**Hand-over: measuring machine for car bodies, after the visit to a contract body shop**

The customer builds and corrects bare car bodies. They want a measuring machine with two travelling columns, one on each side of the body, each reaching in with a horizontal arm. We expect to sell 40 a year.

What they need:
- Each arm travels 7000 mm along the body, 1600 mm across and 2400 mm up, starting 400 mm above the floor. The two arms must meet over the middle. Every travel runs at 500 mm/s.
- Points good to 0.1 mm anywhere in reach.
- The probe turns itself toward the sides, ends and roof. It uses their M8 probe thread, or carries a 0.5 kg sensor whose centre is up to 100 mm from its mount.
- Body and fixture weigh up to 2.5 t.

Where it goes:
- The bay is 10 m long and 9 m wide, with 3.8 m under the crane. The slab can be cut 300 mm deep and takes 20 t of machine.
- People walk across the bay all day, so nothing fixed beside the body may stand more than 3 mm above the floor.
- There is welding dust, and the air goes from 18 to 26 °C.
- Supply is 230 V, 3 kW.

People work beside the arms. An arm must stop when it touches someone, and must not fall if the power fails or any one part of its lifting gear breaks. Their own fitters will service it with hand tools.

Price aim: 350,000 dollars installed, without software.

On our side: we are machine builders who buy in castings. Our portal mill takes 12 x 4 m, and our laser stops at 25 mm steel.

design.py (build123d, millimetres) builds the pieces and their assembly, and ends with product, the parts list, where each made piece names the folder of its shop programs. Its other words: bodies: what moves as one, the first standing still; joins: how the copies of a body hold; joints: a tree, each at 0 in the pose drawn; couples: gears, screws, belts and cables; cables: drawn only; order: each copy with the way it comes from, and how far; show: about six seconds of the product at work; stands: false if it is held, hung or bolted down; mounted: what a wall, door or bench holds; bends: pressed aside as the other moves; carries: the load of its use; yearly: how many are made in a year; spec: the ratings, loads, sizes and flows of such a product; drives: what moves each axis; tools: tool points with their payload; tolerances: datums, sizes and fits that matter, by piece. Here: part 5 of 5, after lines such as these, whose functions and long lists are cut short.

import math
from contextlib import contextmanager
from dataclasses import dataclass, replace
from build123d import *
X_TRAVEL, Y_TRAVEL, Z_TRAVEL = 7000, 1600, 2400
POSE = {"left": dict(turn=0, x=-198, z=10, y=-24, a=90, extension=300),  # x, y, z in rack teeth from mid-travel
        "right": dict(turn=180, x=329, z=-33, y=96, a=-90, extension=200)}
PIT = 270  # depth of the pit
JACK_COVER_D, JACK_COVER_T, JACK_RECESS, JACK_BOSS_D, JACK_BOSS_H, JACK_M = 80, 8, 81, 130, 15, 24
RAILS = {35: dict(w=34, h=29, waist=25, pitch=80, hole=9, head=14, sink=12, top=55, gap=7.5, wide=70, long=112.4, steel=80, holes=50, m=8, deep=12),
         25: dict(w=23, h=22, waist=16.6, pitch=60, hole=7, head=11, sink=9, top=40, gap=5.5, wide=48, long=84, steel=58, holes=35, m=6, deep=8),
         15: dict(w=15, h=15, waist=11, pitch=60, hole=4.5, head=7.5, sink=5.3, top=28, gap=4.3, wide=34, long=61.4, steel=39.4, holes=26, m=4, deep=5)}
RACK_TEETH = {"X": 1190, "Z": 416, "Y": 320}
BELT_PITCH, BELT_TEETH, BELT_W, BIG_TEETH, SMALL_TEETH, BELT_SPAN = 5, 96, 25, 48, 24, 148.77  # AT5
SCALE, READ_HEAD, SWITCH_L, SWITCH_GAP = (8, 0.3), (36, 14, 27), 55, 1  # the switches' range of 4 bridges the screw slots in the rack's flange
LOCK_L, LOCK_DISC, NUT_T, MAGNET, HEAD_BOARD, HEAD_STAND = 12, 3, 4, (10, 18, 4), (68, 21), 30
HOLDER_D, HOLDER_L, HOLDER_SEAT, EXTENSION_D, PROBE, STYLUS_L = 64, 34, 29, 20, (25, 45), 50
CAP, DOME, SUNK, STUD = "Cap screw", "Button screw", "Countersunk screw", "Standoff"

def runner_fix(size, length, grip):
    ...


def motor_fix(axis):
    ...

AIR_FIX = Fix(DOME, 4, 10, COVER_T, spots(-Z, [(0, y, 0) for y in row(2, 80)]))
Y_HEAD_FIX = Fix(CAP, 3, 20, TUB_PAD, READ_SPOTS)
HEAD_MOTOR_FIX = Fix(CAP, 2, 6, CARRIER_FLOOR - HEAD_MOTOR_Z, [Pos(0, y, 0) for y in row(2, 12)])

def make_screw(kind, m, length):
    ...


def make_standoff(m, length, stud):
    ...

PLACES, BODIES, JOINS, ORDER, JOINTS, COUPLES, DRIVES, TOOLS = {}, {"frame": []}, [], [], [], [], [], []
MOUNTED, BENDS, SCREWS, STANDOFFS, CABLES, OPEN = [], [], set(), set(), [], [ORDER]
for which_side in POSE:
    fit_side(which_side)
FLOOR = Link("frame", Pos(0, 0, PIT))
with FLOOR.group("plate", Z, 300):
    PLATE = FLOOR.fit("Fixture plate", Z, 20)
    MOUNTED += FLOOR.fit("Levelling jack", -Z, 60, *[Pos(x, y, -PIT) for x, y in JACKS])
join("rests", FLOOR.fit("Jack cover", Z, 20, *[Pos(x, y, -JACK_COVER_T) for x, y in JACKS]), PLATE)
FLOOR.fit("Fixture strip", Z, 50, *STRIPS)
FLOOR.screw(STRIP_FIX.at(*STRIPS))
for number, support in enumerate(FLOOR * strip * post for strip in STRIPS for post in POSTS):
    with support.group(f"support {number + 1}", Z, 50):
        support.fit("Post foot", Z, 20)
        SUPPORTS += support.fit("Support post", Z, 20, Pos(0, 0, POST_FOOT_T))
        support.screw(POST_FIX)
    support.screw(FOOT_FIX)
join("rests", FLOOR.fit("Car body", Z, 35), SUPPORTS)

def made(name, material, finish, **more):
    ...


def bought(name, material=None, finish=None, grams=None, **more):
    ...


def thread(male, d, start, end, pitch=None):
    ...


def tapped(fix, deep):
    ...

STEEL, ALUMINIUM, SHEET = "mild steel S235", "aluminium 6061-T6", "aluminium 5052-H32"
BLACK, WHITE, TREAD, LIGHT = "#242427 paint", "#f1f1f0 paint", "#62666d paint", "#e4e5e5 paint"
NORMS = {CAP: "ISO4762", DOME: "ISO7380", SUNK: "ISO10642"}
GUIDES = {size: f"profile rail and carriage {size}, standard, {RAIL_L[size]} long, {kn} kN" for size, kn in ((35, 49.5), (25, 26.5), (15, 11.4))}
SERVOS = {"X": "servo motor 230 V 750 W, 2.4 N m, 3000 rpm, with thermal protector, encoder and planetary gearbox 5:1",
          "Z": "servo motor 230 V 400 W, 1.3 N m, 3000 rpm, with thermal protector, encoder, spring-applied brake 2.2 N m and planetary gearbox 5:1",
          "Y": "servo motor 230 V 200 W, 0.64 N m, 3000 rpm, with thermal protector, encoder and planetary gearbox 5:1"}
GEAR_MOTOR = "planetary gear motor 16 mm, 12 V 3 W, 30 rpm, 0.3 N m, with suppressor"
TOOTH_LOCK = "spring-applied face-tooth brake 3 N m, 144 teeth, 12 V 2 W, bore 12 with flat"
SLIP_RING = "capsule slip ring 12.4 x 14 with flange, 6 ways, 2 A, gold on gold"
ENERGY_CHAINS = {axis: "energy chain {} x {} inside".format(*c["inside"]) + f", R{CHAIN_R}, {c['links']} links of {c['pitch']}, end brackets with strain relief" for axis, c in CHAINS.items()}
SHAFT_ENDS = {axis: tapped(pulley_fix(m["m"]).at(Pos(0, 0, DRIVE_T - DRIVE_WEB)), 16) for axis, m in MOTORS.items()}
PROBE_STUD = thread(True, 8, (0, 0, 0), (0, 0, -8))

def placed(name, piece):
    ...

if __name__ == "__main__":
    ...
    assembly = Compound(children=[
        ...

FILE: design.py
        *placed("Countersunk screw M4x10", make_screw(SUNK, 4, 10)),  # Countersunk screw M4x10
        *placed("Countersunk screw M8x16", make_screw(SUNK, 8, 16)),  # Countersunk screw M8x16
        *placed("Countersunk screw M8x25", make_screw(SUNK, 8, 25)),  # Countersunk screw M8x25
        *placed("Countersunk screw M12x45", make_screw(SUNK, 12, 45)),  # Countersunk screw M12x45
        *placed("Countersunk screw M12x50", make_screw(SUNK, 12, 50)),  # Countersunk screw M12x50
        *placed("Standoff M3x10", make_standoff(3, 10, 6)),  # Standoff M3x10
        *placed("Standoff M3x30", make_standoff(3, 30, 6)),  # Standoff M3x30
        *placed("Standoff M5x30", make_standoff(5, 30, 8)),  # Standoff M5x30
        *placed("Standoff M5x45", make_standoff(5, 45, 8)),  # Standoff M5x45
        *placed("Standoff M5x50", make_standoff(5, 50, 8)),  # Standoff M5x50
        *placed("Standoff M6x45", make_standoff(6, 45, 10)),  # Standoff M6x45
        *placed("Standoff M6x100", make_standoff(6, 100, 10)),  # Standoff M6x100
        *placed("Standoff M6x128", make_standoff(6, 128, 10)),  # Standoff M6x128
        *placed("Standoff M6x135", make_standoff(6, 135, 10)),  # Standoff M6x135
        *placed("Standoff M8x70", make_standoff(8, 70, 8)),  # Standoff M8x70
    ])

product = {
    "name": "Duplex horizontal-arm coordinate measuring machine for car bodies",
    "yearly": 40,
    "pieces": {
        "Fixture plate": made("Fixture plate", "cast iron", "#c4c7c8 ground steel"),
        "Jack cover": made("Jack cover", STEEL, TREAD),
        "Fixture strip": made("Fixture strip", ALUMINIUM, "#8a8b90 paint"),
        "Post foot": made("Post foot", ALUMINIUM, "black anodised aluminium"),
        "Support post": made("Support post", ALUMINIUM, "black anodised aluminium"),
        "Guide beam": made("Guide beam", "cast iron", "cast iron"),
        "Outer channel": made("Outer channel", STEEL, LIGHT),
        "Inner channel": made("Inner channel", STEEL, LIGHT),
        "End plate": made("End plate", STEEL, LIGHT),
        "Cable trough": made("Cable trough", "galvanised steel DX51D", "zinc steel"),
        "Middle tread plate": made("Middle tread plate", STEEL, TREAD),
        "Inner tread plate": made("Inner tread plate", STEEL, TREAD),
        "Outer tread plate": made("Outer tread plate", STEEL, TREAD),
        "Belt clamp": made("Belt clamp", STEEL, "zinc steel"),
        "Large stop block": made("Large stop block", ALUMINIUM, "clear anodised aluminium"),
        "Stop block": made("Stop block", ALUMINIUM, "clear anodised aluminium"),
        "Runner pad": made("Runner pad", "structural steel S355", "blackened steel"),
        "Inner shoulder": made("Inner shoulder", "structural steel S355", "blackened steel"),
        "Outer shoulder": made("Outer shoulder", "structural steel S355", "blackened steel"),
        "X drive plate": made("X drive plate", ALUMINIUM, "clear anodised aluminium"),
        "Z drive plate": made("Z drive plate", ALUMINIUM, "clear anodised aluminium"),
        "Y drive plate": made("Y drive plate", ALUMINIUM, "clear anodised aluminium"),
        "Pinion shaft": made("Pinion shaft", "alloy steel 42CrMo4", "steel"),
        "Sensor plate": made("Sensor plate", STEEL, "zinc steel"),
        "Cable arm": made("Cable arm", STEEL, "zinc steel"),
        "X deck": made("X deck", "aluminium A356", "cast aluminium"),
        "Belt roller": made("Belt roller", "acetal (POM)", "white plastic"),
        "Inner foot shroud": made("Inner foot shroud", "ABS", BLACK),
        "Outer foot shroud": made("Outer foot shroud", "ABS", BLACK),
        "Foot skirt": made("Foot skirt", "ABS", BLACK),
        "Column foot": made("Column foot", STEEL, BLACK),
        "Column face": made("Column face", STEEL, BLACK),
        "Column side": made("Column side", STEEL, BLACK),
        "Column partition": made("Column partition", STEEL, BLACK),
        "Column back": made("Column back", STEEL, BLACK),
        "Column top": made("Column top", STEEL, BLACK),
        "Counterweight": made("Counterweight", STEEL, "blackened steel"),
        "Blade spring": made("Blade spring", "spring steel", "blackened steel"),
        "Wheel block": made("Wheel block", ALUMINIUM, "aluminium"),
        "Sheave": made("Sheave", ALUMINIUM, "hard anodised aluminium"),
        "Sheave axle": made("Sheave axle", "steel C45", "blackened steel"),
        "Sheave post": made("Sheave post", ALUMINIUM, "clear anodised aluminium"),
        "Inner side cover": made("Inner side cover", SHEET, BLACK),
        "Outer side cover": made("Outer side cover", SHEET, BLACK),
        "Front cover": made("Front cover", SHEET, WHITE),
        "Lower rear cover": made("Lower rear cover", SHEET, WHITE),
        "Middle rear cover": made("Middle rear cover", SHEET, WHITE),
        "Upper rear cover": made("Upper rear cover", SHEET, WHITE),
        "Column cap": made("Column cap", "HDPE", "#242427 plastic"),
        "Saddle": made("Saddle", ALUMINIUM, "black anodised aluminium"),
        "Read head spacer": made("Read head spacer", ALUMINIUM, "aluminium"),
        "Z carriage": made("Z carriage", "aluminium A356", BLACK),
        "Z loop anchor": made("Z loop anchor", STEEL, BLACK),
        "Y loop anchor": made("Y loop anchor", STEEL, BLACK),
        "Hatch cover": made("Hatch cover", SHEET, BLACK),
        "Belt guard": made("Belt guard", SHEET, BLACK),
        "Ram tray": made("Ram tray", SHEET, BLACK),
        "Carriage hood": made("Carriage hood", "ABS", WHITE),
        "Ram": made("Ram", "aluminium 6063-T6", WHITE),
        "Stop lug": made("Stop lug", ALUMINIUM, "clear anodised aluminium"),
        "Ram fascia": made("Ram fascia", "aluminium 6063-T6", WHITE),
        "Ram end cap": made("Ram end cap", "PA12", BLACK),
        "Ram nose": made("Ram nose", ALUMINIUM, "clear anodised aluminium"),
        "Head sleeve": made("Head sleeve", ALUMINIUM, "clear anodised aluminium"),
        "Wrist": made("Wrist", ALUMINIUM, "clear anodised aluminium"),
        "Head carrier": made("Head carrier", ALUMINIUM, "black anodised aluminium"),
        "Head spindle": made("Head spindle", "aluminium 7075-T6", "clear anodised aluminium"),
        "Head wheel": made("Head wheel", "brass C360", "brass"),
        "Head pinion": made("Head pinion", "stainless steel 303", "stainless steel"),
        "Probe holder": made("Probe holder", ALUMINIUM, "clear anodised aluminium"),
        "Slip ring spider": made("Slip ring spider", "stainless steel 304", "stainless steel"),
        "Chain roller": made("Chain roller", "acetal (POM)", "white plastic"),
        "Z chain guide": made("Z chain guide", SHEET, BLACK),
        "Z chain bracket": made("Z chain bracket", STEEL, BLACK),
        "Car body": bought("coupe body in white", "steel", "#d3d6dc paint", 350000, inside="#4a4c52 paint", prop=True),
        "Levelling jack": bought("levelling jack M24 with grouted base, 40 kN", "steel", "zinc steel", 3700, threads=[thread(True, JACK_M, (0, 0, PIT - 14), (0, 0, 60))]),
        "Levelling wedge": bought("anchored levelling wedge 150 x 75, M16, 60 kN", "cast iron", "grey paint", 3100, threads=[thread(False, 16, (0, 0, 0), (0, 0, -34))]),
        "X rail": bought(GUIDES[35], "bearing steel", "ground steel", 12100),
        "X runner block": bought(GUIDES[35], "bearing steel", "ground steel", 1450, threads=tapped(runner_fix(35, 0, 0), RAILS[35]["deep"])),
        "Z rail": bought(GUIDES[25], "bearing steel", "ground steel", 9300),
        "Z runner block": bought(GUIDES[25], "bearing steel", "ground steel", 510, threads=tapped(runner_fix(25, 0, 0), RAILS[25]["deep"])),
        "Y rail": bought(GUIDES[15], "bearing steel", "ground steel", 3100),
        "Y runner block": bought(GUIDES[15], "bearing steel", "ground steel", 180, threads=tapped(runner_fix(15, 0, 0), RAILS[15]["deep"])),
        "X rack": bought(f"ground rack with slotted screw flange, module 2, {RACK_TEETH['X']} teeth", "hardened steel C45", "ground steel", 32000),
        "X scale": bought(f"linear encoder scale, self-adhesive steel tape with reference mark, {X_TRAVEL + 80} long", "stainless steel", "gold", 130),
        "X servo motor": bought(SERVOS["X"], "aluminium and steel", "black paint", 4000, threads=tapped(motor_fix("X"), 14)),
        "X servo rotor": bought(SERVOS["X"], "steel", "steel", 640),
        "X servo shaft": bought(SERVOS["X"], "steel", "steel", 450, threads=SHAFT_ENDS["X"]),
        "Z rack": bought(f"ground rack with slotted screw flange, module 2, {RACK_TEETH['Z']} teeth", "hardened steel C45", "ground steel", 11200),
        "Z scale": bought(f"linear encoder scale, self-adhesive steel tape with reference mark, {Z_TRAVEL + 80} long", "stainless steel", "gold", 46),
        "Z servo motor": bought(SERVOS["Z"], "aluminium and steel", "black paint", 2150, threads=tapped(motor_fix("Z"), 14)),
        "Z servo rotor": bought(SERVOS["Z"], "steel", "steel", 370),
        "Z servo shaft": bought(SERVOS["Z"], "steel", "steel", 295, threads=SHAFT_ENDS["Z"]),
        "Y rack": bought(f"ground rack with slotted screw flange, module 2, {RACK_TEETH['Y']} teeth", "hardened steel C45", "ground steel", 8600),
        "Y scale": bought(f"linear encoder scale, self-adhesive steel tape with reference mark, {Y_TRAVEL + 80} long", "stainless steel", "gold", 31),
        "Y servo motor": bought(SERVOS["Y"], "aluminium and steel", "black paint", 1410, threads=tapped(motor_fix("Y"), 14)),
        "Y servo rotor": bought(SERVOS["Y"], "steel", "steel", 210),
        "Y servo shaft": bought(SERVOS["Y"], "steel", "steel", 295, threads=SHAFT_ENDS["Y"]),
        "Large pulley": bought("timing pulley AT5, 48 teeth, 25 mm belt, bore 15, keyway", "aluminium", "aluminium", 300),
        "Small pulley, bore 14": bought("timing pulley AT5, 24 teeth, 25 mm belt, flanged, bore 14, keyway", "aluminium", "aluminium", 70),
        "Small pulley, bore 19": bought("timing pulley AT5, 24 teeth, 25 mm belt, flanged, bore 19, keyway", "aluminium", "aluminium", 60),
        "Drive belt": bought(f"timing belt AT5, {BELT_W} wide, endless, {BELT_TEETH * BELT_PITCH} long, {BELT_TEETH} teeth, steel cords", "polyurethane rubber", "black rubber", 41, flexible=True),
        "Key": bought("parallel key DIN6885 A 5 x 5 x 20, steel C45", "steel C45", "bright steel", 3.7),
        "End washer M5": bought("large washer DIN 440, 5.5 x 18 x 2", "steel", "zinc steel", 3.6),
        "End washer M6": bought("large washer DIN 440, 6.6 x 22 x 2", "steel", "zinc steel", 5.4),
        "Cover washer M5": bought("large washer ISO 7093, M5", "steel", "blackened steel", 1.5),
        "Cover washer M6": bought("large washer ISO 7093, M6", "steel", "blackened steel", 2.8),
        "Pulley shim": bought("support ring 17 x 22 x 2", "steel", "steel", 2.4),
        "Pinion spacer": bought("spacer sleeve 17 x 22 x 16", "steel", "steel", 19),
        "Sheave spacer": bought("spacer ring 17 x 22 x 4", "steel", "steel", 4.7),
        "Spacer tube": bought("spacer sleeve 17 x 22 x 72", "steel", "steel", 85),
        "Bearing 6003 outer ring": bought("BEARING 6003"),
        "Bearing 6003 inner ring": bought("BEARING 6003"),
        "Bearing 6802 outer ring": bought("BEARING 6802"),
        "Bearing 6802 inner ring": bought("BEARING 6802"),
        "Read head": bought("linear encoder read head, optical, 0.1 um, RS-485, 5 V 0.5 W", "aluminium", "dark grey paint", 35, threads=tapped(Y_HEAD_FIX, 8)),
        "Limit switch": bought("inductive limit switch M8 x 1, range 4 mm, PNP, 24 V 0.2 W", "stainless steel", "stainless steel", 18, threads=[thread(True, 8, (0, 0, SWITCH_L), (0, 0, 0), 1)]),
        "Switch lock nut": bought("ISO4035 M8x1"),
        "Large buffer": bought("cellular polyurethane stop buffer 70 x 70, stud M12", "polyurethane rubber", "black rubber", 230, threads=[thread(True, 12, (0, 0, 0), (0, 0, -30))]),
        "Buffer": bought("cellular polyurethane stop buffer 50 x 50, stud M8", "polyurethane rubber", "black rubber", 85, threads=[thread(True, 8, (0, 0, 0), (0, 0, -20))]),
        "Small buffer": bought("cellular polyurethane stop buffer 25 x 25, stud M6", "polyurethane rubber", "black rubber", 14, threads=[thread(True, 6, (0, 0, 0), (0, 0, -15))]),
        "Dust belt, left": bought("rubber-coated fabric belting 50 x 1, 8400 long", "rubber", "black rubber", 500, flexible=True),
        "Dust belt, right": bought("rubber-coated fabric belting 50 x 1, 8400 long", "rubber", "black rubber", 500, flexible=True),
        "Roller pin": bought("shoulder screw 10 x 60, M8, ISO 7379, 12.9, with thread lock", "alloy steel", "blackened steel", 52, threads=[thread(True, 8, (0, 0, 0), (0, 0, -13))]),
        "Wheel pin": bought("shoulder screw 8 x 16, M6, ISO 7379, 12.9, with thread lock", "alloy steel", "blackened steel", 13.5, threads=[thread(True, 6, (0, 0, 0), (0, 0, -11))]),
        "Guide wheel": bought("guide wheel 40 x 15, cellular polyurethane, bore 8", "polyurethane rubber", "#c9a85a plastic", 20),
        "Rope end": bought("swaged stud terminal M6 for 4 mm wire rope, with thread lock", "stainless steel", "stainless steel", 24, threads=[thread(True, 6, (0, 0, 0), (0, 0, -16))]),
        "Connector box": bought("terminal box with heavy-duty socket, 48 poles and earth, 400 V 16 A", "aluminium", "grey paint", 650),
        "Earth lug": bought("tubular cable lug 16 mm2, M6", "copper", "tin", 8),
        "X cable clamp": bought("strain relief clamp for five cables of 8", "PA6", "black plastic", 14),
        "Y cable clamp": bought("strain relief clamp for three cables of 5", "PA6", "black plastic", 9),
        "Air sensor": bought("air temperature sensor, NTC 10k, in a vented housing", "ABS", BLACK, 110, threads=tapped(AIR_FIX, 9)),
        "Front guard strip": bought("safety contact strip 22 x 10, self-adhesive, 1137 long", "rubber EPDM", "#3c3c3e rubber", 170),
        "Rear guard strip": bought("safety contact strip 22 x 10, self-adhesive, 1040 long", "rubber EPDM", "#3c3c3e rubber", 155),
        "Head gear motor": bought(GEAR_MOTOR, "steel", "steel", 52, threads=tapped(HEAD_MOTOR_FIX, 4)),
        "Head motor shaft": bought(GEAR_MOTOR, "steel", "steel", 1),
        "Tooth lock coil": bought(TOOTH_LOCK, "steel", "blackened steel", 45),
        "Tooth lock rotor": bought(TOOTH_LOCK, "hardened steel", "steel", 20),
        "Spindle nut": bought("thin nut M12x1, hexagon 17, 4 thick, with thread lock", "brass", "nickel", 4.5, threads=[thread(False, 12, (0, 0, NUT_T), (0, 0, 0), 1)]),
        "Encoder ring": bought("encoder ring magnet 18 x 10 x 4, magnetised across", "NdFeB", "nickel", 5),
        "Probe extension 300": bought("probe extension 20 x 300, M8", "carbon fibre", "#77777c plastic", 85, threads=[PROBE_STUD, thread(False, 8, (0, 0, 300), (0, 0, 290))]),
        "Probe extension 200": bought("probe extension 20 x 200, M8", "carbon fibre", "#77777c plastic", 60, threads=[PROBE_STUD, thread(False, 8, (0, 0, 200), (0, 0, 190))]),
        "Probe contact": bought("sprung centre contact for an M8 probe socket", "brass", "gold", 1),
        "Touch probe": bought("touch-trigger probe 25 x 45, M8 stud, M3 stylus", "aluminium", "steel", 45, threads=[PROBE_STUD, thread(False, 3, (0, 0, PROBE[1]), (0, 0, PROBE[1] - 5))]),
        "Stylus": bought("stylus M3 x 50, ruby ball 6", "carbide", "#b0304a plastic", 4, threads=[thread(True, 3, (0, 0, 0), (0, 0, -3.5))]),
        "Slip ring housing": bought(SLIP_RING, "PBT", "black plastic", 4),
        "Slip ring rotor": bought(SLIP_RING, "PBT", "black plastic", 1),
        "Slip ring coupling": bought("rubber hose 4 x 7, 13 long", "rubber NBR", "black rubber", 0.4),
        **{f"{axis} energy chain, {side}": bought(ENERGY_CHAINS[axis], "PA6-GF30", "black plastic", grams) for axis, grams in (("X", 3600), ("Z", 580)) for side in POSE},
        "Chain roller pin": bought("shoulder screw 10 x 90, M8, ISO 7379, 12.9, with thread lock", "alloy steel", "blackened steel", 70, threads=[thread(True, 8, (0, 0, 0), (0, 0, -13))]),
        "Cable tie": bought("nylon tie 4.8 wide, 220 N, drawn tight and cut off", "PA6", "black plastic", 0.9),
        "Y loop grommet": bought("slit oval grommet 36 x 14 for three cables of 5", "rubber EPDM", "black rubber", 3),
        "Pulley screw M5, thread lock": bought("ISO4762 M5x12"),
        "Pulley screw M6, thread lock": bought("ISO4762 M6x16"),
        "Dowel": bought("hardened dowel pin 10 m6 x 40 with pulling thread, ISO 8735", "hardened steel", "ground steel", 22),
        "Set screw M6x10": bought("ISO4026 M6x10"),
        "Node board": made("Node board", "FR4", "green"),
        "Head board": made("Head board", "FR4", "green"),
        **{f"{kind} M{m}x{length:g}": bought(f"{NORMS[kind]} M{m}x{length:g}") for kind, m, length in sorted(SCREWS)},
        **{f"{STUD} M{m}x{length:g}": bought(f"male-female hexagon standoff M{m} x {length:g} + {stud:g}", "steel", "zinc steel", round(0.019 * m * m * length, 1),
                                           threads=[thread(True, m, (0, 0, 0), (0, 0, -stud)), thread(False, m, (0, 0, length), (0, 0, length - 2 * m - 1))])
           for m, length, stud in sorted(STANDOFFS)},
    },
    "bodies": BODIES,
    "joins": JOINS,
    "joints": JOINTS,
    "couples": COUPLES,
    "bends": BENDS,
    "drives": DRIVES,
    "tools": TOOLS,
    # The cabinet stands apart and is left out; its cable plugs into each side's connector box. For each side:
    #   325 V DC, 8 A     from the cabinet's breaker and rectifier to its three servo amplifiers. One 8 mm cable a motor (4 x 1.0 mm2, a pair for
    #                     the encoder, a pair for the brake): X 4.4 A, 6 A peak; Z 2.8 A, 6 A peak; Y 1.6 A, 1.7 A peak (the amplifiers' limits)
    #   earth             16 mm2 from the connector box to the beam and to the X carriage; each motor and its carriage through its cable's fourth core
    #   24 V, 2 A         from the cabinet's supply: the Z brake (0.3 A, from the Z amplifier's brake output), and through the 8 mm bus cable
    #                     the node boards in the foot and under the hood; this cable also carries RS-485, three scale pairs and the probe line
    #   5 V, 0.5 A        made on each node board: its controller and the read heads (3 mm leads to the sockets "scale")
    #   12 V, 2 A         made on the hood's node board: through the 5 mm head cable to the A board, and the 2.2 mm link to the B board
    #   slip rings        one behind each head spindle, 2 A a way: A's carries 12 V (0.9 A peak), ground, the bus and the probe line; B's the probe line and ground
    #   3.3 V, 0.1 A      made on each head board: controller, transceiver and the angle sensor at the ring magnet
    #   A and B motors    0.25 A, 0.6 A peak, each on its head board's bridge; the tooth locks, 0.17 A, on its low-side switch (two 0.9 mm wires each)
    #   limit switches    24 V, to the node boards' inputs "high" and "low"; air sensor and guard strips to their inputs "sense"
    #   probe             through B's slip ring and board, the link, A's slip ring and board, the head cable and the bus cable to the cabinet's latch input
    #   stop buttons      on the cabinet and its pendant: its safety relay cuts the amplifiers and the 24 V, and brake and locks fall in. No fans
    "cables": CABLES,
    "order": ORDER,
    "show": [
        {"move": {"left Y": 250, "left Z": -175, "right Z": -100}, "seconds": 0.6},
        {"move": {"left Z": 470, "right Z": 200, "right Y": -600, "right B": -45}, "seconds": 1.3},
        {"move": {"left X": 700, "left Y": 600, "left A": 45, "right X": -600, "right Y": -1290, "right B": -90}, "seconds": 1.4},
        {"move": {"left X": 1400, "left A": 0, "left B": 45, "right X": -1300, "right Z": -400, "right A": 50}, "seconds": 1.4},
        {"move": {"left X": 1900, "left Z": 425, "left B": 0, "right Y": -1085, "right A": 90}, "seconds": 1.3},
    ],
    "carries": [{"on": PLATE, "newtons": 25000}],
    "stands": False,
    "mounted": MOUNTED,  # anchored and grouted in the pit
    "tolerances": {"together": [[piece, "X deck"] for piece in ("Inner shoulder", "Outer shoulder", "Column foot")]},  # dowel holes are drilled through both, then reamed to their fits
    "spec": {"grams": 16500000, "volts": 230, "watts": 3000},  # the mass is an estimate: two sides of 4.2 t, and plate and fixture of 8 t
}
